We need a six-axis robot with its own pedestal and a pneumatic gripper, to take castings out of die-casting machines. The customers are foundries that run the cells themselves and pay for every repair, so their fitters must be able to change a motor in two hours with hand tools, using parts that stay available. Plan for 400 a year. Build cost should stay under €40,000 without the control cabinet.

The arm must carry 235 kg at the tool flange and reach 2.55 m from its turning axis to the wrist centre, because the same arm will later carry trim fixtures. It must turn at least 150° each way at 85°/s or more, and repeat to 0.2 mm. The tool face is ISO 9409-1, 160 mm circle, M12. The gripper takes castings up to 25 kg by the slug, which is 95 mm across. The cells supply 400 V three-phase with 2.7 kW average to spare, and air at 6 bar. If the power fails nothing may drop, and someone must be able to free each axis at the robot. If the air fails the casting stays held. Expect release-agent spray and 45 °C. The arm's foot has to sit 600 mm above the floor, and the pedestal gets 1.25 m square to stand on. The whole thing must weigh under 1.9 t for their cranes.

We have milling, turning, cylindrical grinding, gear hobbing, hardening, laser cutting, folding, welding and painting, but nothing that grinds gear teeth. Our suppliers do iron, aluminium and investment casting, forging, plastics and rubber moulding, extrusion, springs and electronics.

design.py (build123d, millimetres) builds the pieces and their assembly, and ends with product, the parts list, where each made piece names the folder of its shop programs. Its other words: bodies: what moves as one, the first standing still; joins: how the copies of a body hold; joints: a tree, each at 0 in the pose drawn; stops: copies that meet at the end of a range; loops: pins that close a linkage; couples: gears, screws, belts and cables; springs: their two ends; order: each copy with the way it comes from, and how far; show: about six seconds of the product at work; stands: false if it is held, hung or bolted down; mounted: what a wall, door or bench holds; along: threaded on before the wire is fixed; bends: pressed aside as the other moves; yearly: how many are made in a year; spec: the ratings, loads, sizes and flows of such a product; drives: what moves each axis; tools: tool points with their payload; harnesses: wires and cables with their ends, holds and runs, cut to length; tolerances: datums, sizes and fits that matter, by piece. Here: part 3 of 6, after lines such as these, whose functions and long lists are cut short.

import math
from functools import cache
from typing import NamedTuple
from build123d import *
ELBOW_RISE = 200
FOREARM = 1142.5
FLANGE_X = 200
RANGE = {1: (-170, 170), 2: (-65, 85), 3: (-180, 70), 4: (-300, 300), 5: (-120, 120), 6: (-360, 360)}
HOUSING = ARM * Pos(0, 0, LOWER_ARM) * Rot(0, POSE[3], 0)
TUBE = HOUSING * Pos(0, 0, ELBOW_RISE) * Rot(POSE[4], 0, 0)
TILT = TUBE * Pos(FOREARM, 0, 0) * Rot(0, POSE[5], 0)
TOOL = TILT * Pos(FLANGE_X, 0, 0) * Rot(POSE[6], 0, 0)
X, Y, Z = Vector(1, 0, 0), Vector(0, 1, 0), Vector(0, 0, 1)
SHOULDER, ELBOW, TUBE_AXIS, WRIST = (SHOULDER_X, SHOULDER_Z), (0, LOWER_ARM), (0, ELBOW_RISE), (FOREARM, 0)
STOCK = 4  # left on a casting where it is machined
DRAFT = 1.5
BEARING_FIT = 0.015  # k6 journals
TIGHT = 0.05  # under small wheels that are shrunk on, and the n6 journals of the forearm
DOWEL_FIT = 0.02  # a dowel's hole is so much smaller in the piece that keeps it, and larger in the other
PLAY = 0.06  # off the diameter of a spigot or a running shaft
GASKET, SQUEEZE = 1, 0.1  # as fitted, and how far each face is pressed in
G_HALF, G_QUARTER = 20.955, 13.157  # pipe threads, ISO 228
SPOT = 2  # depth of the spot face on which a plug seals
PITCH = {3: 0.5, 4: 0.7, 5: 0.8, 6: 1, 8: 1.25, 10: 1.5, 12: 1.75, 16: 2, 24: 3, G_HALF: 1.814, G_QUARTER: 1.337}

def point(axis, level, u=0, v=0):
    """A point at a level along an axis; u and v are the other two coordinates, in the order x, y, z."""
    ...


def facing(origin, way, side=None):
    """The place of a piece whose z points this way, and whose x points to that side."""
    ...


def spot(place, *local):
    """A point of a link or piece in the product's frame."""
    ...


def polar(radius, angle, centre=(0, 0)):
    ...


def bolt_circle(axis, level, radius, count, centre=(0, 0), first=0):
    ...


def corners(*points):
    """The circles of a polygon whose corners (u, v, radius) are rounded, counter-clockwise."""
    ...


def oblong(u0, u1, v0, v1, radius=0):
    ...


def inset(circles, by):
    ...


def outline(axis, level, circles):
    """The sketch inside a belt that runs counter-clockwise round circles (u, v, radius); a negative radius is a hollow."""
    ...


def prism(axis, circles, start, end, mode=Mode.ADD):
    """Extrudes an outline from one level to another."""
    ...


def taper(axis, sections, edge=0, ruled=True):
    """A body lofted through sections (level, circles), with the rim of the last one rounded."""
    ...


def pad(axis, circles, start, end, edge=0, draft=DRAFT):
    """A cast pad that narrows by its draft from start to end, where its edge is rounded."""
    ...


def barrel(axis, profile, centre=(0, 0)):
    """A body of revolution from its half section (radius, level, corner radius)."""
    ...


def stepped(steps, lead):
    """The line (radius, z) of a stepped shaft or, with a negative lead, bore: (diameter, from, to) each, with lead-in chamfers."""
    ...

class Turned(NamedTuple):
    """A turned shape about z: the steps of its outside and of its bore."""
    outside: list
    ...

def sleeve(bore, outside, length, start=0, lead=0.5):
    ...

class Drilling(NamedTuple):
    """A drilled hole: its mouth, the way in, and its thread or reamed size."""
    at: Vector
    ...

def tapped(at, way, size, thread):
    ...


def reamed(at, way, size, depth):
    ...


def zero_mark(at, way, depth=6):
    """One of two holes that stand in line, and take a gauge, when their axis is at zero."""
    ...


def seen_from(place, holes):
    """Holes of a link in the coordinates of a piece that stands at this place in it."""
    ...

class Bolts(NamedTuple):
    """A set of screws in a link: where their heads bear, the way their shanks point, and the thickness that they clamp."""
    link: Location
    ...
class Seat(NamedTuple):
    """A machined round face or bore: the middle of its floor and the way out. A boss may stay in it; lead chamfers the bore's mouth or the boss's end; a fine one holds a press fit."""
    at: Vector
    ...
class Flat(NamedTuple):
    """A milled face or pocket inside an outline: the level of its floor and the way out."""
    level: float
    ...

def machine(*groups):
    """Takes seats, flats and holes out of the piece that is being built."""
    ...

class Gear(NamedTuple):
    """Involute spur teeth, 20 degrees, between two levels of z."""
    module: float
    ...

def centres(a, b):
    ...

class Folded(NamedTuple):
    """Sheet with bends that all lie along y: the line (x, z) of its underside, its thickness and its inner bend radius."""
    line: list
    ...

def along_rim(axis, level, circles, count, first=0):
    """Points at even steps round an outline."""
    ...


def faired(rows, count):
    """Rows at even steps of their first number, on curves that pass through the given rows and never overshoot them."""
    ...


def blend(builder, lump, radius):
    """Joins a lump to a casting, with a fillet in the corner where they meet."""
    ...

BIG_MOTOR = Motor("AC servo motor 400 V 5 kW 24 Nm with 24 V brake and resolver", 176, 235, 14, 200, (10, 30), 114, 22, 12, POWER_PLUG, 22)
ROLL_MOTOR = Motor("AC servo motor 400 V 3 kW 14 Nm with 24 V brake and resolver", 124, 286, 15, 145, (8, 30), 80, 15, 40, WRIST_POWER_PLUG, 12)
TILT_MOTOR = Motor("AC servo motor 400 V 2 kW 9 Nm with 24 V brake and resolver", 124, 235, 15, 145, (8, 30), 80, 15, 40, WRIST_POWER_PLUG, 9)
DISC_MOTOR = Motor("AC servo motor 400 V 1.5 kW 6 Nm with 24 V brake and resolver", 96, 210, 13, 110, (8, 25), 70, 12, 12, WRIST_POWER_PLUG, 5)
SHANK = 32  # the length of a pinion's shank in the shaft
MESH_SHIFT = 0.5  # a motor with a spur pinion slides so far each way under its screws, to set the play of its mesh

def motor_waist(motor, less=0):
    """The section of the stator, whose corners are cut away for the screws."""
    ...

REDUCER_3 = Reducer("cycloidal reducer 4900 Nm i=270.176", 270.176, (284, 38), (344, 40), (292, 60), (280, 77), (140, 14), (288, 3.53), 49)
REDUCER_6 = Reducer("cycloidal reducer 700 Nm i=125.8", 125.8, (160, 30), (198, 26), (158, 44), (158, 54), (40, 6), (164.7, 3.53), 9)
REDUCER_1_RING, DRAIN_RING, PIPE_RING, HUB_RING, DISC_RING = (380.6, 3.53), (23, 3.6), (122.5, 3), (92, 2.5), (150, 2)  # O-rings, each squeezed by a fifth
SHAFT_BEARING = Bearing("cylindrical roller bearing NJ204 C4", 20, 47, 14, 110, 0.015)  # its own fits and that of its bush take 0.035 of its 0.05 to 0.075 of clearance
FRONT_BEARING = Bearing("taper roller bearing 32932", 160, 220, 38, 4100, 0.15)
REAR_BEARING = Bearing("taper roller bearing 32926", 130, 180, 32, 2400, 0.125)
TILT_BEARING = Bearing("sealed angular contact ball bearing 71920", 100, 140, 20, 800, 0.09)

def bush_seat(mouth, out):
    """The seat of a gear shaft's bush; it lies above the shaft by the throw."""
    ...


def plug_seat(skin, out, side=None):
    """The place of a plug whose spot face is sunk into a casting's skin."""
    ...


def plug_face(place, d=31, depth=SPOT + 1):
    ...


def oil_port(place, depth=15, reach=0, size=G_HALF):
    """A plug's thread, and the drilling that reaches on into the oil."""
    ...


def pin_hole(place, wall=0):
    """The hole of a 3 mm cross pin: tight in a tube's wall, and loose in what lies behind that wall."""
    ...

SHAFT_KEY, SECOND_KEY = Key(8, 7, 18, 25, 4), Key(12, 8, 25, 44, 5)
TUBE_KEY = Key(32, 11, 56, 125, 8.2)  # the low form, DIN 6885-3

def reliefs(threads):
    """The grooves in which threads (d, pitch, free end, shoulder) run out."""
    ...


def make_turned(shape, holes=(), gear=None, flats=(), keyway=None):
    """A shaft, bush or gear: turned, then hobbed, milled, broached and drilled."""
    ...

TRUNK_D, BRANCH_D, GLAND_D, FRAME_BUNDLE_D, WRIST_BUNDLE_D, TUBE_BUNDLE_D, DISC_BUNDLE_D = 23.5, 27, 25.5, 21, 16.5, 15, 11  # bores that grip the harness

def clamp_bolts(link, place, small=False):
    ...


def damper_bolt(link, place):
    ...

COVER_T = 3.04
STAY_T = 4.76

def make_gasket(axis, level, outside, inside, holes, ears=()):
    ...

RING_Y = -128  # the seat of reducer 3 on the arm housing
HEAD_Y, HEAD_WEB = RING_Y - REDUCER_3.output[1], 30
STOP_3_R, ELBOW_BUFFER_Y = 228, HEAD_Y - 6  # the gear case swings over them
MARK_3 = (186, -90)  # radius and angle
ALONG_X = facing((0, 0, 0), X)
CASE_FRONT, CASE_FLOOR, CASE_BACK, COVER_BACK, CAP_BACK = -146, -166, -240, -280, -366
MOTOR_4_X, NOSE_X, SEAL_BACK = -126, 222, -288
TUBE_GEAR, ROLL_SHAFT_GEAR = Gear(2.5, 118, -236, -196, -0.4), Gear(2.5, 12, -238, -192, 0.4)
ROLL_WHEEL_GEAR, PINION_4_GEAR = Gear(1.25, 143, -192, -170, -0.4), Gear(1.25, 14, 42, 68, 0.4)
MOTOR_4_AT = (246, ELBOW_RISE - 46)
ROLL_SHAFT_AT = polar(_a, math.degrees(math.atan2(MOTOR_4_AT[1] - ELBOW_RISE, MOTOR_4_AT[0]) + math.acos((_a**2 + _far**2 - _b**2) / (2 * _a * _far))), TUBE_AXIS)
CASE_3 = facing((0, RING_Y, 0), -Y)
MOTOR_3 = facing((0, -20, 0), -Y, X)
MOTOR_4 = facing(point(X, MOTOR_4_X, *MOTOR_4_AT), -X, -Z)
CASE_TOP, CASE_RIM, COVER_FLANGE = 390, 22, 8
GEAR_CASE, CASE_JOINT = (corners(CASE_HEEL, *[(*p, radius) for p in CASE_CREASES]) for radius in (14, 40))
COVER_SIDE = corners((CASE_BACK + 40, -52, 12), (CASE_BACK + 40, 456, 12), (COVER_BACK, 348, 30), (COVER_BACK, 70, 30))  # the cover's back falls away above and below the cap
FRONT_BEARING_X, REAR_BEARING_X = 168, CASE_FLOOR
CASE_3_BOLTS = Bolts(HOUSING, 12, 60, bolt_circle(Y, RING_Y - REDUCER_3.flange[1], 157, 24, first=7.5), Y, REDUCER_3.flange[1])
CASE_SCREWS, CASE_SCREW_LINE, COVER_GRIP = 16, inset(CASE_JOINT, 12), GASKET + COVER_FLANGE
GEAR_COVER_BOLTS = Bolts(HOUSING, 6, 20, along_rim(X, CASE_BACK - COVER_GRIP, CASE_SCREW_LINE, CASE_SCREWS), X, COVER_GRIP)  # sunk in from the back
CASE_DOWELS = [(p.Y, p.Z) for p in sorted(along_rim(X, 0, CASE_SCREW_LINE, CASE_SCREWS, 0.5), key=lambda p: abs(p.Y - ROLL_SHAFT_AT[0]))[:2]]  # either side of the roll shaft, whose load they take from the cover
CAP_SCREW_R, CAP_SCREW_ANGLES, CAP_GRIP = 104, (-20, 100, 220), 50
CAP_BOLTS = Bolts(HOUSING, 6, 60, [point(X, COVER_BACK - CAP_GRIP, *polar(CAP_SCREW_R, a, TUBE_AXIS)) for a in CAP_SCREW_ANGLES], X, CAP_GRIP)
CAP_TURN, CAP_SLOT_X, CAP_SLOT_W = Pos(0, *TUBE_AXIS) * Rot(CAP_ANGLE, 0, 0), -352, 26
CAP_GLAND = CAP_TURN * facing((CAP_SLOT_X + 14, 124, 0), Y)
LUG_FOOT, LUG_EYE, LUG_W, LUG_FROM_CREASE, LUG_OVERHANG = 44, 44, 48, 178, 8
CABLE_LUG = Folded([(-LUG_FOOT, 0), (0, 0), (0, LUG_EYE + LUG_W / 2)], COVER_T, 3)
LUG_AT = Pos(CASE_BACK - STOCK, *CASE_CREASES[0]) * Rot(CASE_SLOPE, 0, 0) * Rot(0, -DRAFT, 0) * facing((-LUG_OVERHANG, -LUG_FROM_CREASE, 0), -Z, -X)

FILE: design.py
LUG_GLAND = LUG_AT * facing((0, 0, LUG_EYE), X)
LUG_BOLTS = Bolts(HOUSING, 6, 12, [Vector(spot(LUG_AT, 9 - LUG_FOOT, y, COVER_T)) for y in (-14, 14)], -Plane(LUG_AT).z_dir, COVER_T)
HOUSING_PLUGS = [plug_seat(point(Y, -44, *polar(120, a)), Y) for a in (-90, 0)]
COVER_PLUGS = [plug_seat((COVER_BACK, y, z), -X) for y, z in ((150, 108), (240, 228))]  # drain and filler of axis 4
HORNS, HORN_Y = [(-28.5, -14), (22, 36.5)], HEAD_Y + 1  # the stops of axis 3: they meet the lower arm's buffers a degree past each end of the range
BRACKET_BOLTS = Bolts(HOUSING, 8, 20, [(x, RING_Y - STAY_T, z) for x, z in ((190, 242), (190, 278), (116, 278))], Y, STAY_T)
GUIDE_ROD_D, ROD_FOOT, ROD_BLOCK = 12.7, Vector(84, 0, 330), (40, 38.1, 25.4)
ROD_SCREW = Bolts(HOUSING, 8, 20, [ROD_FOOT + Vector(0, GUIDE_ROD_D / 2 + 20, ROD_BLOCK[2] / 2)], -Y, 8)
ROD_BLOCK_BOLTS = Bolts(HOUSING, 6, 35, [ROD_FOOT + Vector(x, 0, ROD_BLOCK[2]) for x in (-13, 13)], -Z, ROD_BLOCK[2])
ROD_BLOCK_HOLES = [*ROD_BLOCK_BOLTS.clear(), Drilling(ROD_FOOT + Z * ROD_BLOCK[2], -Z, 12.8, ROD_BLOCK[2] + 0.5), tapped(ROD_FOOT + Vector(0, *ROD_BLOCK[1:]) / 2, -Y, 8, 16)]
WHEEL_ROOM = 3  # the gear case's heel is milled out, so that the tube wheel runs so far clear of it wherever the core lay
WHEEL_RELIEF = Seat(point(X, TUBE_GEAR.end + WHEEL_ROOM, *TUBE_AXIS), -X, TUBE_GEAR.tip + 2 * WHEEL_ROOM, TUBE_GEAR.end + WHEEL_ROOM - CASE_BACK)
HOUSING_SEATS = [Seat(CASE_3.position, -Y, REDUCER_3.flange[0] + 6, 50), Seat(CASE_3.position + Y * 40, -Y, REDUCER_3.pilot[0], 40, 1), Flat(RING_Y, -Y, oblong(85, 220, 195, 310, 12), STOCK + 2),
                 *BIG_MOTOR.seat(MOTOR_3), Flat(MOTOR_3.position.Y, Y, oblong(-98, 98, -98, 90, 12), STOCK + 2), *ROLL_MOTOR.seat(MOTOR_4, 184, MESH_SHIFT),
                 Flat(CASE_BACK, -X, inset(GEAR_CASE, -12), STOCK + 2), WHEEL_RELIEF, *bush_seat(point(X, CASE_FLOOR, *ROLL_SHAFT_AT), -X),
                 Seat(point(X, REAR_BEARING_X + REAR_BEARING.width, *TUBE_AXIS), -X, REAR_BEARING.seat, REAR_BEARING.width, 1, fine=True),
                 Seat(point(X, NOSE_X, *TUBE_AXIS), X, 244, STOCK + 2), Seat(point(X, FRONT_BEARING_X, *TUBE_AXIS), X, FRONT_BEARING.seat, NOSE_X - FRONT_BEARING_X, 1, fine=True), *map(plug_face, HOUSING_PLUGS)]
HOUSING_HOLES = [*CASE_3_BOLTS.threads(), *BIG_MOTOR.bolts(HOUSING, MOTOR_3).threads(), *ROLL_MOTOR.bolts(HOUSING, MOTOR_4).threads(), *GEAR_COVER_BOLTS.threads(), *LUG_BOLTS.threads(), *BRACKET_BOLTS.threads(),
                 *[reamed(point(X, CASE_BACK, *p), X, 10 - DOWEL_FIT, 16) for p in CASE_DOWELS], *[hole for plug in HOUSING_PLUGS for hole in oil_port(plug, reach=42)], *ROD_BLOCK_BOLTS.threads(),
                 zero_mark(point(Y, RING_Y - STOCK, *polar(*MARK_3)), Y, 12), zero_mark((NOSE_X - 34, 0, ELBOW_RISE + 126), -Z)]
LUG_HOLES = [Drilling(Vector(-104, 30, 330), -Y, 8.5, 62), Drilling(Vector(-14, 30, 316), -Y, 6.6, 62)]


@cache
def arm_housing_skin():
    with BuildPart() as skin:
        add(pad(X, GEAR_CASE, CASE_BACK - STOCK, CASE_FRONT, 5))
        add(barrel(X, [(0, CASE_FRONT - 4), (142, CASE_FRONT - 4), (108, CASE_FRONT + 5, 12), (108, 88, 20), (126, 116, 20), (126, 205, 12), (119, NOSE_X + STOCK), (0, NOSE_X + STOCK)], TUBE_AXIS))
        add(barrel(Y, [(0, RING_Y - STOCK), (197, RING_Y - STOCK), (195, -88, 14), (138, -52, 20), (0, -50)]))
        blend(skin, pad(Y, oblong(-93, 93, -93, 93, 26), -70, MOTOR_3.position.Y + STOCK), 14)
        blend(skin, pad(Y, corners((120, -130, 8), (180, -160, 12), (226, -78, 12), (196, 20, 20), (200, 130, 10), (110, 130, 10)), RING_Y + 4, -72, 6), 4)  # the web that carries the horns
        add([pad(Y, [(x, z, 19)], -70, y + SPOT, 2) for x, y, z in (plug.position for plug in HOUSING_PLUGS)])
        for angles in HORNS:
            ends = [(*polar(STOP_3_R, a), 23.5) for a in angles]
            add([pad(Y, ends, RING_Y + 10, HORN_Y, 4), pad(Y, [*inset(ends, -1), (*polar(STOP_3_R - 50, sum(angles) / 2), 36)], RING_Y + 2, -76, 6)])
        add(pad(X, oblong(MOTOR_4_AT[0] - 65, MOTOR_4_AT[0] + 65, MOTOR_4_AT[1] - 63, MOTOR_4_AT[1] + 65, 12), -164, MOTOR_4_X + STOCK))
        add(pad(X, [(*ROLL_SHAFT_AT, 42)], CASE_FRONT - 4, CASE_FRONT + 8, 4, draft=20))  # round the roll shaft's bearing
        add(pad(Y, oblong(100, 206, 210, 294, 12), -40, RING_Y - STOCK))
        blend(skin, pad(Z, oblong(-124, -84, -28, 28, 8), 290, 344, 5), 8)  # lugs for equipment
        blend(skin, pad(Z, oblong(-27, -1, -28, 28, 8), 290, 326, 4), 8)
        add(pad(Z, oblong(ROD_FOOT.X - 24, ROD_FOOT.X + 24, -23, 23, 6), 290, ROD_FOOT.Z, 2))
        add(barrel(X, [(115, 192), (130, 198, 3), (130, 210, 3), (115, 216)], TUBE_AXIS))  # bead round the nose
        add(pad(Z, [(-216, y, 15) for y in (112, 136)], 330, CASE_TOP - 3, 4))  # boss on the gear case
    return skin.part


@cache
def arm_housing_room():
    with BuildPart() as room:
        add(pad(X, inset(CASE_JOINT, CASE_RIM - 2), CASE_BACK - 50, CASE_FLOOR, 4, draft=1))
        rear, front = REAR_BEARING.outside / 2 - STOCK, FRONT_BEARING.outside / 2 - STOCK
        add(barrel(X, [(0, -200), (rear, -200), (rear, -138), (83, -138), (83, -122), (95, -105, 10), (95, 140), (101, 155), (101, FRONT_BEARING_X + STOCK), (front, FRONT_BEARING_X + STOCK), (front, 290), (0, 290)], TUBE_AXIS))
        pilot = REDUCER_3.pilot[0] / 2 - STOCK
        add(barrel(Y, [(0, -190), (pilot, -190), (pilot, -86, 4), (80, -58, 10), (46, -56), (46, 20), (0, 20)]))
        prism(X, [(*MOTOR_4_AT, 24)], -180, -90)
    return room.part


def make_arm_housing():
    with BuildPart() as housing:
        add(arm_housing_skin())
        add(arm_housing_room(), mode=Mode.SUBTRACT)
        machine(HOUSING_SEATS, LUG_HOLES + HOUSING_HOLES)
    return housing.part


COVER_FACE = CASE_BACK - GASKET
GEAR_COVER_SEATS = [Flat(COVER_FACE, X, inset(GEAR_CASE, -12), STOCK + 2), *bush_seat(point(X, COVER_FACE, *ROLL_SHAFT_AT), X), Seat(point(X, SEAL_BACK + 4, *TUBE_AXIS), X, 140, 16, 1), *map(plug_face, COVER_PLUGS),
                    *GEAR_COVER_BOLTS.spot_faces(12, CASE_BACK - COVER_GRIP - COVER_BACK)]
GEAR_COVER_HOLES = [*GEAR_COVER_BOLTS.clear(), *CAP_BOLTS.threads(), *[hole for plug in COVER_PLUGS for hole in oil_port(plug, 18)], *[reamed(point(X, COVER_FACE, *p), -X, 10 + DOWEL_FIT, COVER_FACE - COVER_BACK + 2) for p in CASE_DOWELS]]


def bevelled(circles, start, wall, edge, draft):
    """A drafted outline that ends a wall's thickness short of the cover's three-faced back, with its rim rounded there."""
    with BuildPart() as lump:
        add(pad(X, circles, start, COVER_BACK - 1, draft=draft))
        prism(Y, inset(COVER_SIDE, wall), -400, 400, Mode.INTERSECT)
        fillet(lump.edges(Select.NEW), edge)
    return lump.part.solid()


@cache
def gear_cover_skin():
    with BuildPart() as skin:
        add(bevelled(GEAR_CASE, COVER_FACE + STOCK, 0, 8, DRAFT))
        blend(skin, pad(X, [(*TUBE_AXIS, 82)], COVER_BACK + 1, SEAL_BACK, 2, draft=10), 3)  # round the rear seal, under the cap
    return skin.part


@cache
def gear_cover_room():
    with BuildPart() as room:
        add(bevelled(inset(CASE_JOINT, 24), COVER_FACE + STOCK + 1, 8, 6, 4))
        bosses = [((*ROLL_SHAFT_AT, 39), COVER_FACE + STOCK + 2), ((*TUBE_AXIS, 112), SEAL_BACK + 20), *[((p.Y, p.Z, 11), COVER_BACK + 21) for p in CAP_BOLTS.heads],
                  *[((plug.position.Y, plug.position.Z, 20), COVER_BACK + 16) for plug in COVER_PLUGS]]
        add([pad(X, [circle], COVER_BACK, top, draft=3) for circle, top in bosses], mode=Mode.SUBTRACT)
        add(pad(X, [(*TUBE_AXIS, 62)], SEAL_BACK + 25, SEAL_BACK - 1))
    return room.part


def make_gear_cover():
    with BuildPart() as cover:
        add(gear_cover_skin())
        add(gear_cover_room(), mode=Mode.SUBTRACT)
        machine(GEAR_COVER_SEATS, GEAR_COVER_HOLES)
    return cover.part


def make_gear_gasket():
    dowels = [Drilling(point(X, COVER_FACE, *p), X, 10.5, 2) for p in CASE_DOWELS]
    return make_gasket(X, COVER_FACE, inset(GEAR_CASE, 0.5), inset(CASE_JOINT, CASE_RIM), GEAR_COVER_BOLTS.clear() + dowels)


CAP_SLOT = Flat(CAP_SLOT_X, X, corners(*[(*spot(CAP_TURN, 0, r, s * CAP_SLOT_W / 2)[1:], 10) for r, s in ((96, -1), (146, -1), (146, 1), (96, 1))]), COVER_BACK - CAP_SLOT_X)  # open to the rim, so the cap goes on over the laid harness
CAP_SEATS = [Seat(point(X, COVER_BACK, *TUBE_AXIS), X, 280, STOCK + 2), CAP_SLOT, *CAP_BOLTS.spot_faces(13, SPOT + 1)]
CAP_HOLES = CAP_BOLTS.clear()

@cache
def rear_cap_skin():
    with BuildPart() as skin:
        add(barrel(X, [(0, COVER_BACK + STOCK), (120, COVER_BACK + STOCK), (117, CAP_BACK, 12), (56, CAP_BACK), (53, CAP_BACK + 2), (0, CAP_BACK + 2)], TUBE_AXIS))
        add([pad(X, [(*polar(r, a, TUBE_AXIS), size) for r, size in ((CAP_SCREW_R, 8), (126, 10))], COVER_BACK - CAP_GRIP - SPOT, CAP_BACK - 2, draft=-2) for a in CAP_SCREW_ANGLES], mode=Mode.SUBTRACT)
        add(taper(X, [(COVER_BACK + STOCK, oblong(90, 130, -26, 26, 5)), (CAP_BACK + 4, oblong(90, 128.5, -23, 23, 5))], 3).moved(CAP_TURN))
    return skin.part


@cache
def rear_cap_room():
    with BuildPart() as room:
        add(barrel(X, [(0, COVER_BACK + STOCK + 1), (115, COVER_BACK + STOCK + 1), (112, CAP_BACK + 7, 7), (0, CAP_BACK + 7)], TUBE_AXIS))
        add([pad(X, [(*polar(r, a, TUBE_AXIS), size) for r, size in ((CAP_SCREW_R, 14), (126, 16))], CAP_BACK, COVER_BACK + STOCK + 2, draft=3) for a in CAP_SCREW_ANGLES], mode=Mode.SUBTRACT)
    return room.part


def make_rear_cap():
    with BuildPart() as cap:
        add(rear_cap_skin())
        add(rear_cap_room(), mode=Mode.SUBTRACT)
        machine(CAP_SEATS, CAP_HOLES)
    return cap.part


def make_slot_grommet():
    with BuildPart() as grommet:
        for start, end, lip in ((107, 110.5, 2), (110.5, 130.2, 0.2), (130.2, 135, 4)):
            prism(Y, oblong(CAP_SLOT_X, COVER_BACK, -CAP_SLOT_W / 2 - lip, CAP_SLOT_W / 2 + lip), start, end)
        with Locations(CAP_TURN.inverse() * CAP_GLAND):
            Cylinder(WRIST_BUNDLE_D / 2, 60, mode=Mode.SUBTRACT)
    return grommet.part


def make_cable_lug():
    with BuildPart() as lug:
        prism(Y, CABLE_LUG.section(), -LUG_W / 2, LUG_W / 2)
        fillet(lug.edges().filter_by(Axis.X).group_by(Axis.Z)[-1] + lug.edges().filter_by(Axis.Z).group_by(Axis.X)[0], 8)
        prism(X, oblong(-9, 9, LUG_EYE, LUG_EYE + LUG_W), -COVER_T, 0, Mode.SUBTRACT)  # the harness comes in from the side
        machine(seen_from(LUG_AT, LUG_BOLTS.clear()), [Drilling(Z * LUG_EYE, -X, 25, 5)])
    return lug.part


def pinion(gear, motor):
    """A pinion whose shank is pressed into the motor's long shaft until it bottoms; the teeth begin 2 mm beyond the shaft."""
    return Turned([(motor.pressed, motor.stub - SHANK, gear.start), (gear.tip, gear.start, gear.end)])


END_FLOAT = 0.4  # of a gear shaft, whose second bearing stands in a cover on a gasket
JOURNAL, WHEEL_SEAT = SHAFT_BEARING.bore + BEARING_FIT, SHAFT_KEY.shaft + TIGHT
PINION_4 = pinion(PINION_4_GEAR, ROLL_MOTOR)  # its shank bends with 77 MPa at the rated torque
ROLL_SHAFT = Turned([(JOURNAL, COVER_FACE - 14, COVER_FACE + END_FLOAT), (25, COVER_FACE + END_FLOAT, COVER_FACE + 3), (ROLL_SHAFT_GEAR.tip, COVER_FACE + 3, -192), (WHEEL_SEAT, -192, CASE_FLOOR), (JOURNAL, CASE_FLOOR, CASE_FLOOR + 14)])
ROLL_KEY_Z, TUBE_KEY_Z, LOCK_NUT_T = -180, -201, 26
ROLL_WHEEL = Turned([(ROLL_WHEEL_GEAR.tip, -192, -170)], [(SHAFT_KEY.shaft, -192, -170)])
TUBE_WHEEL = Turned([(TUBE_GEAR.tip, -236, -196), (141, -196, REAR_BEARING_X)], [(TUBE_KEY.shaft, -236, REAR_BEARING_X)], 1)
TUBE_SHRINK = 0.09  # the wheel goes on at 150 C; once it is cold, a hydraulic nut drives it and the rear cone home on the spacer with 120 kN. The fit alone carries 5000 N m
# The spacer between the rear cone and the tube's shoulder alone sets the bearings: it is ground to the measured gap, less 0.08 of preload
TUBE_SPACER_T, TUBE_SHOULDER_D = 8, 140
TUBE_SHOULDER_X = REAR_BEARING_X + REAR_BEARING.width + TUBE_SPACER_T
TUBE_SPACER = sleeve(REAR_BEARING.bore + 0.2, TUBE_SHOULDER_D + 1, TUBE_SPACER_T)
TUBE_WHEEL_HOLES = [Drilling(p, Z, 25, 41) for p in bolt_circle(Z, TUBE_GEAR.start, 104, 8)]  # oil ways, which also take the hooks of a puller


def make_pinion_4():
    return make_turned(PINION_4, gear=PINION_4_GEAR)


def make_roll_shaft():
    return make_turned(ROLL_SHAFT, gear=ROLL_SHAFT_GEAR, flats=[SHAFT_KEY.seat(ROLL_KEY_Z)])


def make_roll_wheel():
    return make_turned(ROLL_WHEEL, gear=ROLL_WHEEL_GEAR, keyway=SHAFT_KEY)


def make_tube_wheel():
    return make_turned(TUBE_WHEEL, TUBE_WHEEL_HOLES, TUBE_GEAR, keyway=TUBE_KEY)


def make_tube_spacer():
    return make_turned(TUBE_SPACER)


def make_lock_nut():
    with BuildPart() as nut:  # KMFE 24; it locks wheel, cone and spacer against the tube's shoulder
        revolve(sleeve(120, 155, LOCK_NUT_T, lead=1).section(), Axis.Z)
        with PolarLocations(77.5, 4):
            Box(10, 12, 2 * LOCK_NUT_T, mode=Mode.SUBTRACT)
    return nut.part


# ================================================================ forearm tube
TUBE_R, TUBE_TAIL, TUBE_END, TUBE_FLANGE, WRIST_PILOT, HATCH_Y = 90, -290, 640, 28, 170, 97
TUBE_JOURNALS = [(110, TUBE_TAIL, -260), (120, -260, -231), (TUBE_KEY.shaft + TUBE_SHRINK, -231, REAR_BEARING_X + 2), (REAR_BEARING.bore + TIGHT, REAR_BEARING_X + 2, TUBE_SHOULDER_X), (TUBE_SHOULDER_D, TUBE_SHOULDER_X, FRONT_BEARING_X - 8),
                 (FRONT_BEARING.bore + TIGHT, FRONT_BEARING_X - 8, FRONT_BEARING_X + FRONT_BEARING.width), (180, FRONT_BEARING_X + FRONT_BEARING.width, NOSE_X + 4)]
TUBE_MOUTH, TUBE_THREADS = 94, [(120, 2, *TUBE_JOURNALS[1][1:])]
WRIST_BOLTS = Bolts(TUBE, 12, 50, bolt_circle(X, TUBE_END - TUBE_FLANGE, 101, 12, first=15), X, TUBE_FLANGE)
WRIST_DOWEL, WRIST_SPIGOT = polar(101, 90), WRIST_PILOT - 3 * PLAY
HATCH_T = 1.52
HATCH = corners((272, -36, 14), (300, -52, 14), (540, -52, 14), (540, 52, 14), (300, 52, 14), (272, 36, 14))
HATCH_WINDOW = oblong(316, 466, -28, 28, 20)
HATCH_BOLTS = Bolts(TUBE, 6, 12, [(x, HATCH_Y + GASKET + HATCH_T, s * z) for x, z in ((300, 9), (483, 17)) for s in (-1, 1)], -Y, GASKET + HATCH_T)
FLANGE_BACK = Seat(X * (TUBE_END - TUBE_FLANGE), -X, 240, 5, boss=2 * TUBE_R + 2)
TUBE_CLAMP = facing((440, -13, 0), Y)
TUBE_PAD_Y = -94
TUBE_PLUG, TUBE_WINDOW, TUBE_DAMPER = facing((365, TUBE_PAD_Y, 0), -Y), oblong(-50, 50, -20, 20, 18), facing((485, TUBE_PAD_Y, 0), -Y)
TUBE_SEATS = [Flat(HATCH_Y, Y, inset(HATCH, -12), STOCK + 2), Flat(TUBE_KEY.shaft / 2 - TUBE_KEY.sunk, Y, [(z, y, r) for y, z, r in TUBE_KEY.shape(TUBE_KEY_Z)], TUBE_KEY.sunk + 1)]
TUBE_HOLES = [*[Drilling(Vector(TUBE_END, h.at.Y, h.at.Z), -X, h.d, h.depth) for h in WRIST_BOLTS.clear()], reamed(point(X, TUBE_END, *WRIST_DOWEL), -X, 8 - DOWEL_FIT, 12), *HATCH_BOLTS.threads(),
              *clamp_bolts(TUBE, TUBE_CLAMP, True).threads(), *damper_bolt(TUBE, TUBE_DAMPER).threads(), zero_mark((NOSE_X + 16, 0, 106), -Z)]
TUBE_GUIDE = Turned([(108, -8, 0), (TUBE_MOUTH + 0.08, 0, 12)], [(82, -8, 12)], 2)
TUBE_PIN = facing((TUBE_TAIL + 6, 0, TUBE_JOURNALS[0][0] / 2), -Z)
TUBE_GUIDE_HOLES = seen_from(ALONG_X * Pos(0, 0, TUBE_TAIL), [pin_hole(TUBE_PIN, TUBE_PIN.position.Z - TUBE_MOUTH / 2)])
HATCH_KINK_X, HATCH_KINK = 542, 15
HATCH_COVER = Folded([(277, 0), (HATCH_KINK_X, 0), polar(117, HATCH_KINK, (HATCH_KINK_X, 0))], HATCH_T, 4)
HATCH_PLACE = facing((0, HATCH_Y + GASKET, 0), Y)


@cache
def tube_skin():
    with BuildPart() as skin:
        flange = TUBE_END - TUBE_FLANGE
        add(barrel(X, [(0, TUBE_TAIL - STOCK), (42, TUBE_TAIL - STOCK), (63, TUBE_TAIL - STOCK + 1.5), (70, -170), (73, -130), (73, 147), (84, 157), (84, 196), (94, 204), (102, NOSE_X + 2), (102.2, 230), (106, 232, 2), (106, 244, 2), (100, 248), (TUBE_R + 1, 262, 30), (TUBE_R - 3, flange - 4, 3),
                       (116, flange - 2), (116, TUBE_END + 2), (90, TUBE_END + STOCK), (89, TUBE_END + 8), (71, TUBE_END + 6 + STOCK), (0, TUBE_END + 6 + STOCK)]))
        blend(skin, pad(Y, inset(HATCH, -2), 55, HATCH_Y + STOCK), 8)
        blend(skin, pad(Y, oblong(300, 520, -32, 32, 20), -70, TUBE_PAD_Y), 4)
    return skin.part


@cache
def tube_room():
    with BuildPart() as room:
        add(barrel(X, [(0, TUBE_TAIL - 70), (43, TUBE_TAIL - 68), (43, -170), (57, -106, 20), (57, 160, 20), (66, 200), (80, 270, 30), (78, 590), (72, 620), (72, TUBE_END + 70), (0, TUBE_END + 73)]))
        prism(Y, inset(HATCH, 2), 72, 100, Mode.SUBTRACT)
        prism(Y, oblong(TUBE_CLAMP.position.X - 8, TUBE_CLAMP.position.X + 8, -23, 23, 5), -90, TUBE_CLAMP.position.Y, Mode.SUBTRACT)
        prism(Y, [(TUBE_DAMPER.position.X, 0, 12)], -90, -72, Mode.SUBTRACT)
        add(pad(Z, inset(TUBE_WINDOW, -0.5), -25, 30).moved(TUBE_PLUG))
        add(pad(Y, inset(HATCH_WINDOW, -1), 50, 135))
    return room.part


def make_forearm_tube():
    with BuildPart() as tube:
        add(tube_skin())
        add(tube_room(), mode=Mode.SUBTRACT)
        add(barrel(X, [(0, TUBE_TAIL - 10), (0, TUBE_TAIL), *stepped(TUBE_JOURNALS, 1)[:-2], (90, NOSE_X + 4), (120, NOSE_X + 4), (120, TUBE_TAIL - 10)]), mode=Mode.SUBTRACT)
        machine([Seat(X * (TUBE_TAIL + 14), -X, TUBE_MOUTH, 14, 1), Seat(X * TUBE_END, X, 240, 6, 1, WRIST_SPIGOT), Seat(X * (TUBE_END + 6), X, 240, 10), FLANGE_BACK, *reliefs(TUBE_THREADS)], TUBE_SEATS, [*TUBE_HOLES, pin_hole(TUBE_PIN)])
    return tube.part


def make_tube_guide():
    return make_turned(TUBE_GUIDE, TUBE_GUIDE_HOLES)


def make_hatch_cover():
    with BuildPart() as cover:
        prism(Y, HATCH_COVER.section(), -45, 45)
        chamfer(cover.edges().filter_by(Axis.Z).group_by(Axis.X)[0], 16)
        for side in (-1, 1):  # waist
            extrude(outline(Z, 0, corners((19, side * 46), (72, side * 30, 20), (106, side * 46))).moved(Pos(HATCH_KINK_X, 0) * Rot(0, -HATCH_KINK, 0)), 2 * HATCH_T, both=True, mode=Mode.SUBTRACT)
        machine(seen_from(HATCH_PLACE, HATCH_BOLTS.clear()))
    return cover.part


def make_hatch_gasket():
    return make_gasket(Y, HATCH_Y, HATCH, HATCH_WINDOW, HATCH_BOLTS.clear())


# ================================================================ wrist and axis 5
# Three spur stages in the far cheek, 99/14, 84/15 and 55/14
# At the rated torque the last stage bears 240 MPa at the root and 1120 MPa on the flank.
FORK_GAP, FORK_ROOT, CHEEK_FACE, GEAR_FACE, GEAR_LID, TILT_SIDE, HUB_FLOOR = 103, 940, 130, 175, 228, 99, 95
SEAL_Y, SEAL_BOSS_R = TILT_SIDE + 2, 70  # a boss inside each cheek carries the seal; the tilt housing's flange swings outside it
TILT_GEAR, SECOND_SHAFT_GEAR = Gear(4, 55, 133, 173, -0.3), Gear(4, 14, 132, 176, 0.3)
SECOND_WHEEL_GEAR, FIRST_SHAFT_GEAR = Gear(2, 84, 176, 204, -0.3), Gear(2, 15, 170, 205, 0.3)
FIRST_WHEEL_GEAR, PINION_5_GEAR = Gear(1.25, 99, 150, 170, -0.4), Gear(1.25, 14, 42, 66, 0.4)
SECOND_SHAFT_X = FOREARM - centres(TILT_GEAR, SECOND_SHAFT_GEAR)
FIRST_SHAFT_X = SECOND_SHAFT_X - centres(SECOND_WHEEL_GEAR, FIRST_SHAFT_GEAR)
MOTOR_5_X = FIRST_SHAFT_X - centres(FIRST_WHEEL_GEAR, PINION_5_GEAR)
MOTOR_5 = facing((MOTOR_5_X, -106, 0), -Y, -X)
MOTOR_5_SEAT = oblong(MOTOR_5_X - 64, MOTOR_5_X + 64, -64, 64, 18)
LID_BEARING = 207
GEAR_CHEEK = [(838, 0, 84), (925, 0, 108), (*WRIST, 137), (925, 0, 108)]
CABLE_CHEEK = [(682, 22, 22), (682, -22, 22), (850, -22, 88), (1148, 0, 116), (850, 22, 88)]
GEAR_LID_BOLTS = Bolts(TUBE, 6, 20, along_rim(Y, -GEAR_FACE - GASKET - COVER_FLANGE, inset(GEAR_CHEEK, 10), 16), Y, GASKET + COVER_FLANGE)
LID_DOWELS = [(p.X, p.Z) for p in sorted(along_rim(Y, 0, inset(GEAR_CHEEK, 10.5), 16, 0.5), key=lambda p: abs(p.X - SECOND_SHAFT_X))[:2]]  # either side of the second shaft
CABLE_LID_BOLTS = Bolts(TUBE, 6, 20, [(x, CHEEK_FACE + GASKET + 9, z) for x, z in ((742, 44), (742, -44), (1000, 88), (1000, -88), (1250, 0))], -Y, GASKET + 9)
WRIST_CLAMP = facing((945, 120, 48), Y)
STOP_5, DAMPER_SEAT = RANGE[5][1] + 2, REDUCER_6.flange[0] / 2 + 22  # the flange of reducer 6 meets a damper on each flank of a nose in the fork's root
NOSE_FLANKS = [Pos(FOREARM, 0, 0) * Rot(turn, 0, 0) * Rot(0, -STOP_5, 0) * facing(Z * DAMPER_SEAT, -Z) for turn in (0, 180)]
WRIST_DAMPERS = [flank * Pos(146, 0, 0) for flank in NOSE_FLANKS]
FORK_NOSE = corners(*[(*spot(flank, along, 0, 0)[::2], 4) for flank, ends in zip(NOSE_FLANKS, ((200, 119), (119, 200))) for along in ends])
WRIST_PLUGS = [plug_seat((x, -GEAR_LID, z), -Y) for x, z in ((1085, -66), (884, 44))]  # drain and filler
WRIST_SEATS = [Seat(X * TUBE_END, -X, 240, STOCK + 2), Seat(X * (TUBE_END + 8), -X, WRIST_PILOT, 8, 1),
               Flat(CHEEK_FACE, Y, inset(CABLE_CHEEK, -14), STOCK + 2), Flat(-GEAR_FACE, -Y, inset(GEAR_CHEEK, -12), STOCK + 2),
               *[seat for way in (Y, -Y) for seat in (Seat(X * FOREARM + way * (CHEEK_FACE - TILT_BEARING.width), way, TILT_BEARING.seat, TILT_BEARING.width, 1, fine=True), Seat(X * FOREARM + way * (SEAL_Y - 1), way, 125, 10))],
               *[seat for x in (FIRST_SHAFT_X, SECOND_SHAFT_X) for seat in bush_seat(Vector(x, -CHEEK_FACE, 0), -Y)],
               Flat(MOTOR_5.position.Y, Y, MOTOR_5_SEAT, STOCK + 2), *TILT_MOTOR.seat(MOTOR_5, shift=MESH_SHIFT)]
WRIST_HOLES = [*WRIST_BOLTS.threads(), reamed(point(X, TUBE_END, *WRIST_DOWEL), X, 8 + DOWEL_FIT, 12), *GEAR_LID_BOLTS.threads(), *[reamed((x, -GEAR_FACE, z), Y, 10 - DOWEL_FIT, 16) for x, z in LID_DOWELS], *CABLE_LID_BOLTS.threads(),
               *TILT_MOTOR.bolts(TUBE, MOTOR_5).threads(), *clamp_bolts(TUBE, WRIST_CLAMP, True).threads(), *[hole for place in WRIST_DAMPERS for hole in damper_bolt(TUBE, place).threads()], zero_mark((1265, FORK_GAP + 7, 0), -X)]


@cache
def wrist_skin():
    with BuildPart() as skin:
        add(barrel(X, [(0, TUBE_END - STOCK), (116, TUBE_END - STOCK), (115, 690, 40), (108, 790), (0, 790)]))
        rows = [(715, 90, 88, 84), (790, 122, 107, 70), (860, 126, 117, 48), (915, 126, 121, 42), (990, 122, 104, 40)]  # x, half width, half height, corner
        add(taper(X, [(x, oblong(-w, w, -h, h, r)) for x, w, h, r in faired(rows, 9)], ruled=False))
        blend(skin, pad(Y, inset(CABLE_CHEEK, -2), 60, CHEEK_FACE + STOCK), 8)
        blend(skin, pad(Y, inset(GEAR_CHEEK, -2.5), -60, -GEAR_FACE - STOCK), 8)
        add([taper(X, [(TUBE_END + 8, [(109, 0, 12)]), (750, [(104, 0, 10)])]).moved(Rot(45 + 90 * k, 0, 0)) for k in range(4)])  # ribs along the neck
    return skin.part


@cache
def wrist_room():
    with BuildPart() as room:
        prism(Z, oblong(FORK_ROOT, 1400, -FORK_GAP, FORK_GAP, 36), -180, 180)
        prism(Y, FORK_NOSE, -28, 28, Mode.SUBTRACT)
        add([pad(Y, [(*WRIST, SEAL_BOSS_R)], s * SEAL_Y, s * (FORK_GAP + 1), draft=-45) for s in (-1, 1)], mode=Mode.SUBTRACT)
        add(barrel(X, [(0, 570), (WRIST_PILOT / 2 - STOCK, 572), (WRIST_PILOT / 2 - STOCK, 675), (98, 695, 10), (95, 800), (0, 800)]))
        prism(X, oblong(MOTOR_5.position.Y + STOCK, 100, -92, 92, 50), 790, 919)
        prism(Y, corners((684, -28, 12), (765, -28, 10), (790, -78, 20), (922, -88, 30), (922, 88, 30), (790, 78, 20), (765, 28, 10), (684, 28, 12)), 40, 170)
        prism(Y, inset(MOTOR_5_SEAT, -9), MOTOR_5.position.Y + STOCK, 170)
        prism(Y, oblong(900, 1050, -76, 76, 16), WRIST_CLAMP.position.Y, 170)
        add(pad(Y, inset(GEAR_CHEEK, 19), -210, -CHEEK_FACE, 2, draft=1))
        prism(Y, [(*WRIST, 58)], -200, 170)
        prism(Y, [(MOTOR_5_X, 0, 22)], -140, -90)
    return room.part


def make_wrist_housing():
    with BuildPart() as wrist:
        add(wrist_skin())
        add(wrist_room(), mode=Mode.SUBTRACT)
        machine(WRIST_SEATS, WRIST_HOLES)
    return wrist.part


LID_FACE, LID_BOSS = -GEAR_FACE - GASKET, 23
GEAR_LID_SEATS = [Flat(LID_FACE, Y, inset(GEAR_CHEEK, -12), STOCK + 2), *[seat for x in (FIRST_SHAFT_X, SECOND_SHAFT_X) for seat in bush_seat(Vector(x, -LID_BEARING, 0), Y)], *map(plug_face, WRIST_PLUGS)]
GEAR_LID_HOLES = [*GEAR_LID_BOLTS.clear(), *[reamed((x, LID_FACE, z), -Y, 10 + DOWEL_FIT, LID_BOSS + 2) for x, z in LID_DOWELS], *[hole for plug in WRIST_PLUGS for hole in oil_port(plug, 23)]]


@cache
def gear_lid_skin():
    with BuildPart() as skin:
        add(pad(Y, GEAR_CHEEK, LID_FACE + STOCK, LID_FACE - COVER_FLANGE, 2))
        add(pad(Y, inset(GEAR_CHEEK, 16), LID_FACE, -GEAR_LID, 14, draft=5))
        add([pad(Y, [(x, z, 10)], LID_FACE - 2, LID_FACE - LID_BOSS, 3) for x, z in LID_DOWELS])
        add(pad(Y, [(1165, 0, 70)], -GEAR_LID - 1, -GEAR_LID + 3, draft=30), mode=Mode.SUBTRACT)
    return skin.part


@cache
def gear_lid_room():
    with BuildPart() as room:
        add(pad(Y, inset(GEAR_CHEEK, 23), LID_FACE + STOCK + 1, -LID_BEARING, 3, draft=5))
        add([pad(Y, [circle], 8 - LID_BEARING, -GEAR_LID + 9, 4, draft=5) for circle in ((1172, 0, 70), (832, 0, 38))])
    return room.part


def make_wrist_gear_lid():
    with BuildPart() as lid:
        add(gear_lid_skin())
        add(gear_lid_room(), mode=Mode.SUBTRACT)
        machine(GEAR_LID_SEATS, GEAR_LID_HOLES)
    return lid.part


def make_gear_lid_gasket():
    return make_gasket(Y, LID_FACE, inset(GEAR_CHEEK, 1), inset(GEAR_CHEEK, 20), GEAR_LID_BOLTS.clear() + [Drilling(Vector(x, LID_FACE, z), Y, 10.5, 2) for x, z in LID_DOWELS])


CABLE_LID_SEATS = [Flat(CHEEK_FACE + GASKET, -Y, inset(CABLE_CHEEK, -12), STOCK + 2), *CABLE_LID_BOLTS.spot_faces(15, 50)]
# The domed lid, level by level: y, x of its tail, and how far its shoulders and its nose lie inside the rim.
DOME = [(CHEEK_FACE - 3, 682, 0, 0), (143, 692, 2, 2), (158, 730, 9, 10), (172, 778, 23, 26), (182, 812, 40, 48)]


def dome(wall):
    rows = [(y - wall * k / 4 - (k == 0 and wall > 0), x + wall * k / 2, a + wall, b + wall) for k, (y, x, a, b) in enumerate(DOME)]
    return taper(Y, [(y, [(x, 22, 22 - wall), (x, -22, 22 - wall), (850 + a, -22, 88 - a), (1148, 0, 116 - b), (850 + a, 22, 88 - a)]) for y, x, a, b in rows], ruled=False)


@cache
def cable_lid_skin():
    with BuildPart() as skin:
        add(dome(0))
        add(taper(Y, [(160, oblong(790, 935, -66, 66, 14)), (188, oblong(812, 892, -48, 48, 8))], 3))  # a raised pad over the tail of motor 5
    return skin.part


@cache
def cable_lid_room():
    with BuildPart() as room:
        add(dome(5))
        add([pad(Y, [(x, z, 14)], 190, 120, draft=2) for x, _, z in CABLE_LID_BOLTS.heads], mode=Mode.SUBTRACT)
    return room.part


def make_wrist_cable_lid():
    with BuildPart() as lid:
        add(cable_lid_skin())
        add(cable_lid_room(), mode=Mode.SUBTRACT)
        machine(CABLE_LID_SEATS, CABLE_LID_BOLTS.clear())
    return lid.part


def make_cable_lid_gasket():
    return make_gasket(Y, CHEEK_FACE, inset(CABLE_CHEEK, -1), inset(CABLE_CHEEK, 16), CABLE_LID_BOLTS.clear(), [(x, z, 13) for x, _, z in CABLE_LID_BOLTS.heads])


PINION_5 = pinion(PINION_5_GEAR, TILT_MOTOR)
SECOND_SEAT, SHOULDER_END = SECOND_KEY.shaft + 0.07, LID_BEARING - END_FLOAT  # the shrink fit carries 1900 N m, against a peak of 740
FIRST_SHAFT = Turned([(JOURNAL, CHEEK_FACE - 14, CHEEK_FACE), (WHEEL_SEAT, CHEEK_FACE, FIRST_SHAFT_GEAR.start), FIRST_SHAFT_GEAR.blank, (25, FIRST_SHAFT_GEAR.end, SHOULDER_END), (JOURNAL, SHOULDER_END, LID_BEARING + 14)])
SECOND_SHAFT = Turned([(JOURNAL, CHEEK_FACE - 14, CHEEK_FACE), (25, CHEEK_FACE, SECOND_SHAFT_GEAR.start), SECOND_SHAFT_GEAR.blank, (SECOND_SEAT, SECOND_WHEEL_GEAR.start, SECOND_WHEEL_GEAR.end),
                       (25, SECOND_WHEEL_GEAR.end, SHOULDER_END), (JOURNAL, SHOULDER_END, LID_BEARING + 14)])
FIRST_WHEEL, SECOND_WHEEL = (sleeve(key.shaft, gear.tip, gear.end - gear.start, gear.start) for key, gear in ((SHAFT_KEY, FIRST_WHEEL_GEAR), (SECOND_KEY, SECOND_WHEEL_GEAR)))
FIRST_KEY_Z, SECOND_KEY_Z = 159, 190


def make_pinion_5():
    return make_turned(PINION_5, gear=PINION_5_GEAR)


def make_first_shaft():
    return make_turned(FIRST_SHAFT, gear=FIRST_SHAFT_GEAR, flats=[SHAFT_KEY.seat(FIRST_KEY_Z)])


def make_second_shaft():
    return make_turned(SECOND_SHAFT, gear=SECOND_SHAFT_GEAR, flats=[SECOND_KEY.seat(SECOND_KEY_Z)])


def make_first_wheel():
    return make_turned(FIRST_WHEEL, gear=FIRST_WHEEL_GEAR, keyway=SHAFT_KEY)


def make_second_wheel():
    return make_turned(SECOND_WHEEL, gear=SECOND_WHEEL_GEAR, keyway=SECOND_KEY)


# ================================================================ tilt housing and axis 6
TILT_FACE, TILT_TAIL, DISC_T = 112, -56, 34
TILT_FLANGE = Seat(X * 76, X, 2 * FORK_GAP + 4, TILT_FACE - 76, 1, boss=2 * (FORK_GAP - 3))  # turned, to run 3 clear of each cheek
CUP_R, DISC_RECESS, TILT_PLUG_X, TILT_PLUG_R = 67, 20, 71, 98
FAR_SIDE, NEAR_SIDE = facing((0, 0, 0), -Y), facing((0, 0, 0), Y)
CASE_6, OUTPUT_6 = facing((TILT_FACE, 0, 0), X), facing((TILT_FACE - FLANGE_X, 0, 0), X)
MOTOR_6 = facing((60, 0, 0), X, Y)
# Ten screws of class 12.9, tightened with 130 N m to 70 kN each, hold the wheel's dry face by friction (0.15) to 3750 N m, against a peak of 2900
TILT_WHEEL_WEB, TRUNNION_WEB = 48, 25
TILT_WHEEL_BOLTS = Bolts(TILT, 12, 65, bolt_circle(Y, -HUB_FLOOR - TILT_WHEEL_WEB, 36, 10, first=18), Y, TILT_WHEEL_WEB)
TILT_WHEEL_HOLES = seen_from(FAR_SIDE, TILT_WHEEL_BOLTS.clear())
SHIM, HUB_SHOULDER = 0.5, TILT_SIDE + 0.8 * HUB_RING[1]  # the shim is picked to preload the two bearings; the shoulder squeezes the ring that keeps the oil in
TRUNNION_BOLTS = Bolts(TILT, 8, 40, bolt_circle(Y, HUB_FLOOR + TRUNNION_WEB, 37, 6), -Y, TRUNNION_WEB)
CASE_6_FACE, INDEX_T = TILT_FACE + REDUCER_6.flange[1], 1.21
_ring = bolt_circle(X, CASE_6_FACE, 91.5, 18, first=-10)
CASE_6_BOLTS, INDEX_BOLTS = Bolts(TILT, 8, 40, _ring[2:], -X, REDUCER_6.flange[1]), Bolts(TILT, 8, 40, [p + X * INDEX_T for p in _ring[:2]], -X, REDUCER_6.flange[1] + INDEX_T)
# The index plate: at zero its slot lies in line with the mark on the fork, and its notch points at the mark on the tool disc.
INDEX, INDEX_AT = Folded([(81, 0), (100, 0), (100, 34)], INDEX_T, 1.5), facing((CASE_6_FACE, 0, 0), X)
TILT_PLUGS = [plug_seat(X * TILT_PLUG_X + way * TILT_PLUG_R, way) for way in (Z, -Z)]  # filler and drain of axis 6
COLLAR_X, COLLAR_T = TILT_TAIL + 4, 6
DISC_BOLTS = Bolts(TOOL, 12, 30, bolt_circle(X, -DISC_RECESS, 39, 12), -X, DISC_T - DISC_RECESS)
ADAPTER_T = 20
TOOL_BOLTS = Bolts(TOOL, 12, 35, bolt_circle(X, ADAPTER_T, 80, 4), -X, ADAPTER_T)
TOOL_DOWEL = polar(80, 120)
TILT_HUB, HUB_SPIGOT = TILT_BEARING.bore + BEARING_FIT, 92
TILT_WHEEL = Turned([(HUB_SPIGOT - PLAY, HUB_FLOOR, HUB_SHOULDER), (TILT_HUB, HUB_SHOULDER, CHEEK_FACE), (112, CHEEK_FACE, 133), TILT_GEAR.blank], [(46, HUB_FLOOR, HUB_FLOOR + TILT_WHEEL_WEB), (94, HUB_FLOOR + TILT_WHEEL_WEB, 153), (176, 153, TILT_GEAR.end)])
TILT_TRUNNION = Turned([(HUB_SPIGOT - PLAY, HUB_FLOOR, TILT_SIDE + 1), (TILT_HUB, TILT_SIDE + 1, CHEEK_FACE + SHIM), (112, CHEEK_FACE + SHIM, 134)], [(56, HUB_FLOOR, HUB_FLOOR + TRUNNION_WEB), (90, HUB_FLOOR + TRUNNION_WEB, 134)])
TILT_SEATS = [Seat(X * TILT_FACE, X, 210, STOCK + 2), TILT_FLANGE, Seat(X * (TILT_FACE - 32), X, REDUCER_6.pilot[0], 32, 1), *DISC_MOTOR.seat(MOTOR_6, 131), *[plug_face(plug, 28, 6) for plug in TILT_PLUGS],
              *[seat for way in (Y, -Y) for seat in (Seat(way * TILT_SIDE, way, 136, STOCK + 2), Seat(way * HUB_FLOOR, way, HUB_SPIGOT, TILT_SIDE - HUB_FLOOR, 0.5))]]
TILT_HOLES = [*CASE_6_BOLTS.threads(), *INDEX_BOLTS.threads(), *[hole for plug in TILT_PLUGS for hole in oil_port(plug, 13, 77, G_QUARTER)],
              *DISC_MOTOR.bolts(TILT, MOTOR_6).threads(), *TILT_WHEEL_BOLTS.threads(), *TRUNNION_BOLTS.threads()]
# Tool flange to ISO 9409-1-160-11-M12: 100 H7 recess, free for 8 above the screws, eleven blind M12 and a 12 H7 dowel hole on a 160 circle.
TOOL_DISC = Turned([(160, -DISC_T, -26), (200, -26, 0)], [(REDUCER_6.spigot[0], -DISC_T, -DISC_RECESS), (100, -DISC_RECESS, 0)], 1)
DISC_HOLES = seen_from(ALONG_X, [*DISC_BOLTS.clear(), *[tapped(point(X, 0, *polar(80, 30 * k)), -X, 12, 18) for k in range(12) if k != 4], reamed(point(X, 0, *TOOL_DOWEL), -X, 12 - DOWEL_FIT, 16), zero_mark((-18, 100, 0), -Y)])


@cache
def tilt_skin():
    with BuildPart() as skin:
        rim = TILT_FLANGE.boss / 2 + 3
        add(barrel(X, [(0, TILT_TAIL), (75, TILT_TAIL, 6), (78, 50, 30), (rim, 87, 8), (rim, TILT_FACE + 2), (75, TILT_FACE + STOCK), (0, TILT_FACE + STOCK)]))
        add(barrel(Y, [(0, -TILT_SIDE - STOCK), (52, -TILT_SIDE - STOCK), (55, 0), (52, TILT_SIDE + STOCK), (0, TILT_SIDE + STOCK)]))
        add(barrel(Z, [(0, -TILT_PLUG_R - 0.5), (13, -TILT_PLUG_R), (15, 0), (13, TILT_PLUG_R), (0, TILT_PLUG_R + 0.5)], (TILT_PLUG_X, 0)))
    return skin.part


@cache
def tilt_room():
    with BuildPart() as room:
        floor, pilot = MOTOR_6.position.X - STOCK, REDUCER_6.pilot[0] / 2 - STOCK
        add(barrel(X, [(0, -112), (CUP_R, -110), (CUP_R, floor), (22, floor), (22, 80), (pilot, 80), (pilot, 165), (0, 168)]))
        prism(Y, [(0, 0, 27)], 40, 145)
    return room.part


def make_tilt_housing():
    with BuildPart() as tilt:
        add(tilt_skin())
        add(tilt_room(), mode=Mode.SUBTRACT)
        machine(TILT_SEATS, TILT_HOLES)
    return tilt.part


def make_tilt_wheel():
    return make_turned(TILT_WHEEL, TILT_WHEEL_HOLES, TILT_GEAR)


def make_tilt_trunnion():
    return make_turned(TILT_TRUNNION, seen_from(NEAR_SIDE, TRUNNION_BOLTS.clear()))


def make_tilt_shim():
    with BuildPart() as shim:
        prism(Z, [(0, 0, 59.9)], CHEEK_FACE, CHEEK_FACE + SHIM)
        prism(Z, [(0, 0, 50.1)], CHEEK_FACE, CHEEK_FACE + SHIM, Mode.SUBTRACT)
    return shim.part


def make_motor_collar():
    """It is stretched over motor 6 and shuts the cup, so that no spray reaches the wrist through the trunnion"""
    with BuildPart() as collar:
        with BuildSketch():
            Circle(CUP_R + 0.2)
            add(motor_waist(DISC_MOTOR, 0.2), mode=Mode.SUBTRACT)
        extrude(amount=COLLAR_T)
    return collar.part


def index_plate_blank():
    with BuildPart() as plate:
        prism(Y, INDEX.section(), -24, 24)
        for opening in (corners((-4, 35), (0, 28), (4, 35)), [(0, 9, 1), (0, 18, 1)], oblong(14, 30, 8, 40, 3), oblong(-30, -14, 8, 40, 3)):
            prism(X, opening, 95, 101, Mode.SUBTRACT)
    return plate.part


def make_index_plate():
    with BuildPart() as plate:
        add(index_plate_blank())
        machine(seen_from(INDEX_AT, INDEX_BOLTS.clear()))
    return plate.part


def make_tool_disc():
    return make_turned(TOOL_DISC, DISC_HOLES)


# ================================================================ gripper
# Its x runs out from the tool flange. The push rod's pin runs in a slot in each jaw's tail, and opens them as it advances; two guides take the pin's ends.
PLATE_T, PLATE_GAP, GUSSET_Z = 9.53, 41, 52
PIVOT_X, PIVOT_Z, PIVOT_D = 394, 27, 16
BLOCK_X, BLOCK_L, BLOCK_H, BLOCK_T = 352, 50, 76.2, 19.05
CYLINDER_BACK, CYLINDER_FRONT, CYLINDER_W, WALL_T, WALL_H = 92, 221, 78, 15.88, 100
JAW_T, JAW_STEP, STROKE, PUSH_D, PUSH_BACK, SLOT_PIN = 31.75, 4.2, 25, 20, 250, 10
SLOT_PIN_X, SLOT_PIN_L = PIVOT_X - 28, 70
ADAPTER = Turned([(100 - PLAY, -7, 0), (198, 0, ADAPTER_T)], [(40, -7, ADAPTER_T)])
ADAPTER_HOLES = seen_from(ALONG_X, [*TOOL_BOLTS.clear(), reamed(point(X, ADAPTER_T, *TOOL_DOWEL), -X, 12 + DOWEL_FIT, ADAPTER_T + 2)])
SIDE_BOLTS = [Bolts(TOOL, 10, 25, [(x, s * (PLATE_GAP + PLATE_T), z) for x in (BLOCK_X, PIVOT_X) for z in (-PIVOT_Z, PIVOT_Z)], Y * -s, PLATE_T) for s in (1, -1)]
CYLINDER_BOLTS = Bolts(TOOL, 8, 30, bolt_circle(X, CYLINDER_FRONT + WALL_T, 40, 4, first=45), -X, WALL_T)  # ISO 21287, bore 63

# Two angles close round the piston rod and keep the die's spray off it; a tab of each is screwed to the wall's edge.
ROD_GUARD, ROD_GUARD_BACK, ROD_GUARD_FRONT = Folded([(-38, 3 - WALL_H / 2), (-38, WALL_H / 2), (35, WALL_H / 2)], 1.52, 2), 242, 300
ROD_GUARDS = [Rot(turn, 0, 0) * Rot(0, 0, -90) for turn in (0, 180)]
ROD_GUARD_BOLTS = [Bolts(TOOL, 4, 6, [(CYLINDER_FRONT + WALL_T / 2, y, s * (WALL_H / 2 + ROD_GUARD.thickness)) for y in (-26, 26)], Z * -s, ROD_GUARD.thickness) for s in (1, -1)]
WALL_HOLES = seen_from(ALONG_X, [*CYLINDER_BOLTS.clear(), *[hole for bolts in ROD_GUARD_BOLTS for hole in bolts.threads()]])
SIDE_DOWELS = [(369, z) for z in (-PIVOT_Z, PIVOT_Z)]
SIDE_PLATE_HOLES = [reamed((*p, PLATE_T), -Z, 6 - DOWEL_FIT, PLATE_T + 2) for p in SIDE_DOWELS]
BLOCK_HOLES = [*SIDE_BOLTS[0].threads(BLOCK_T)[:2], *[reamed(point(Y, PLATE_GAP, *p), -Y, 6 + DOWEL_FIT, 12) for p in SIDE_DOWELS]]
# Both ports lie in the cylinder's back, under two pilot-operated check valves: if the air fails or a hose bursts, they trap the pressure and the jaws keep their grip.
CHECK_L, CHECK_W, CHECK_H = 22, 54, 28
CHECK_BOLTS = Bolts(TOOL, 4, 30, [(CYLINDER_BACK - CHECK_L, y, 0) for y in (-21, 21)], X, CHECK_L)
BLOCK_GROOVE = Flat(SLOT_PIN_L / 2 + 0.5, -Y, [(BLOCK_X + s * (BLOCK_L / 2 + 2), 0, SLOT_PIN / 2 + 0.3) for s in (-1, 1)], 14)
JAW_PIN = Turned([(PIVOT_D - 2 * PLAY, -PLATE_GAP, PLATE_GAP)])
JAW_PIN_HOLES = [tapped((0, 0, s * PLATE_GAP), Z * -s, 10, 18) for s in (-1, 1)]
JAW_SPACER = sleeve(PIVOT_D + 0.1, 25, PLATE_GAP - JAW_T / 2 - 0.2)
PUSH_ROD = Turned([(12, PUSH_BACK - 16, PUSH_BACK), (PUSH_D - PLAY, PUSH_BACK, SLOT_PIN_X + 13)])
PUSH_ROD_THREADS = [(12, PITCH[12], *PUSH_ROD.outside[0][1:])]
PUSH_ROD_FLATS = [Flat(s * (JAW_STEP - 0.2), X * s, oblong(-25, 25, SLOT_PIN_X - 42, SLOT_PIN_X + 30, 8), 8) for s in (-1, 1)]
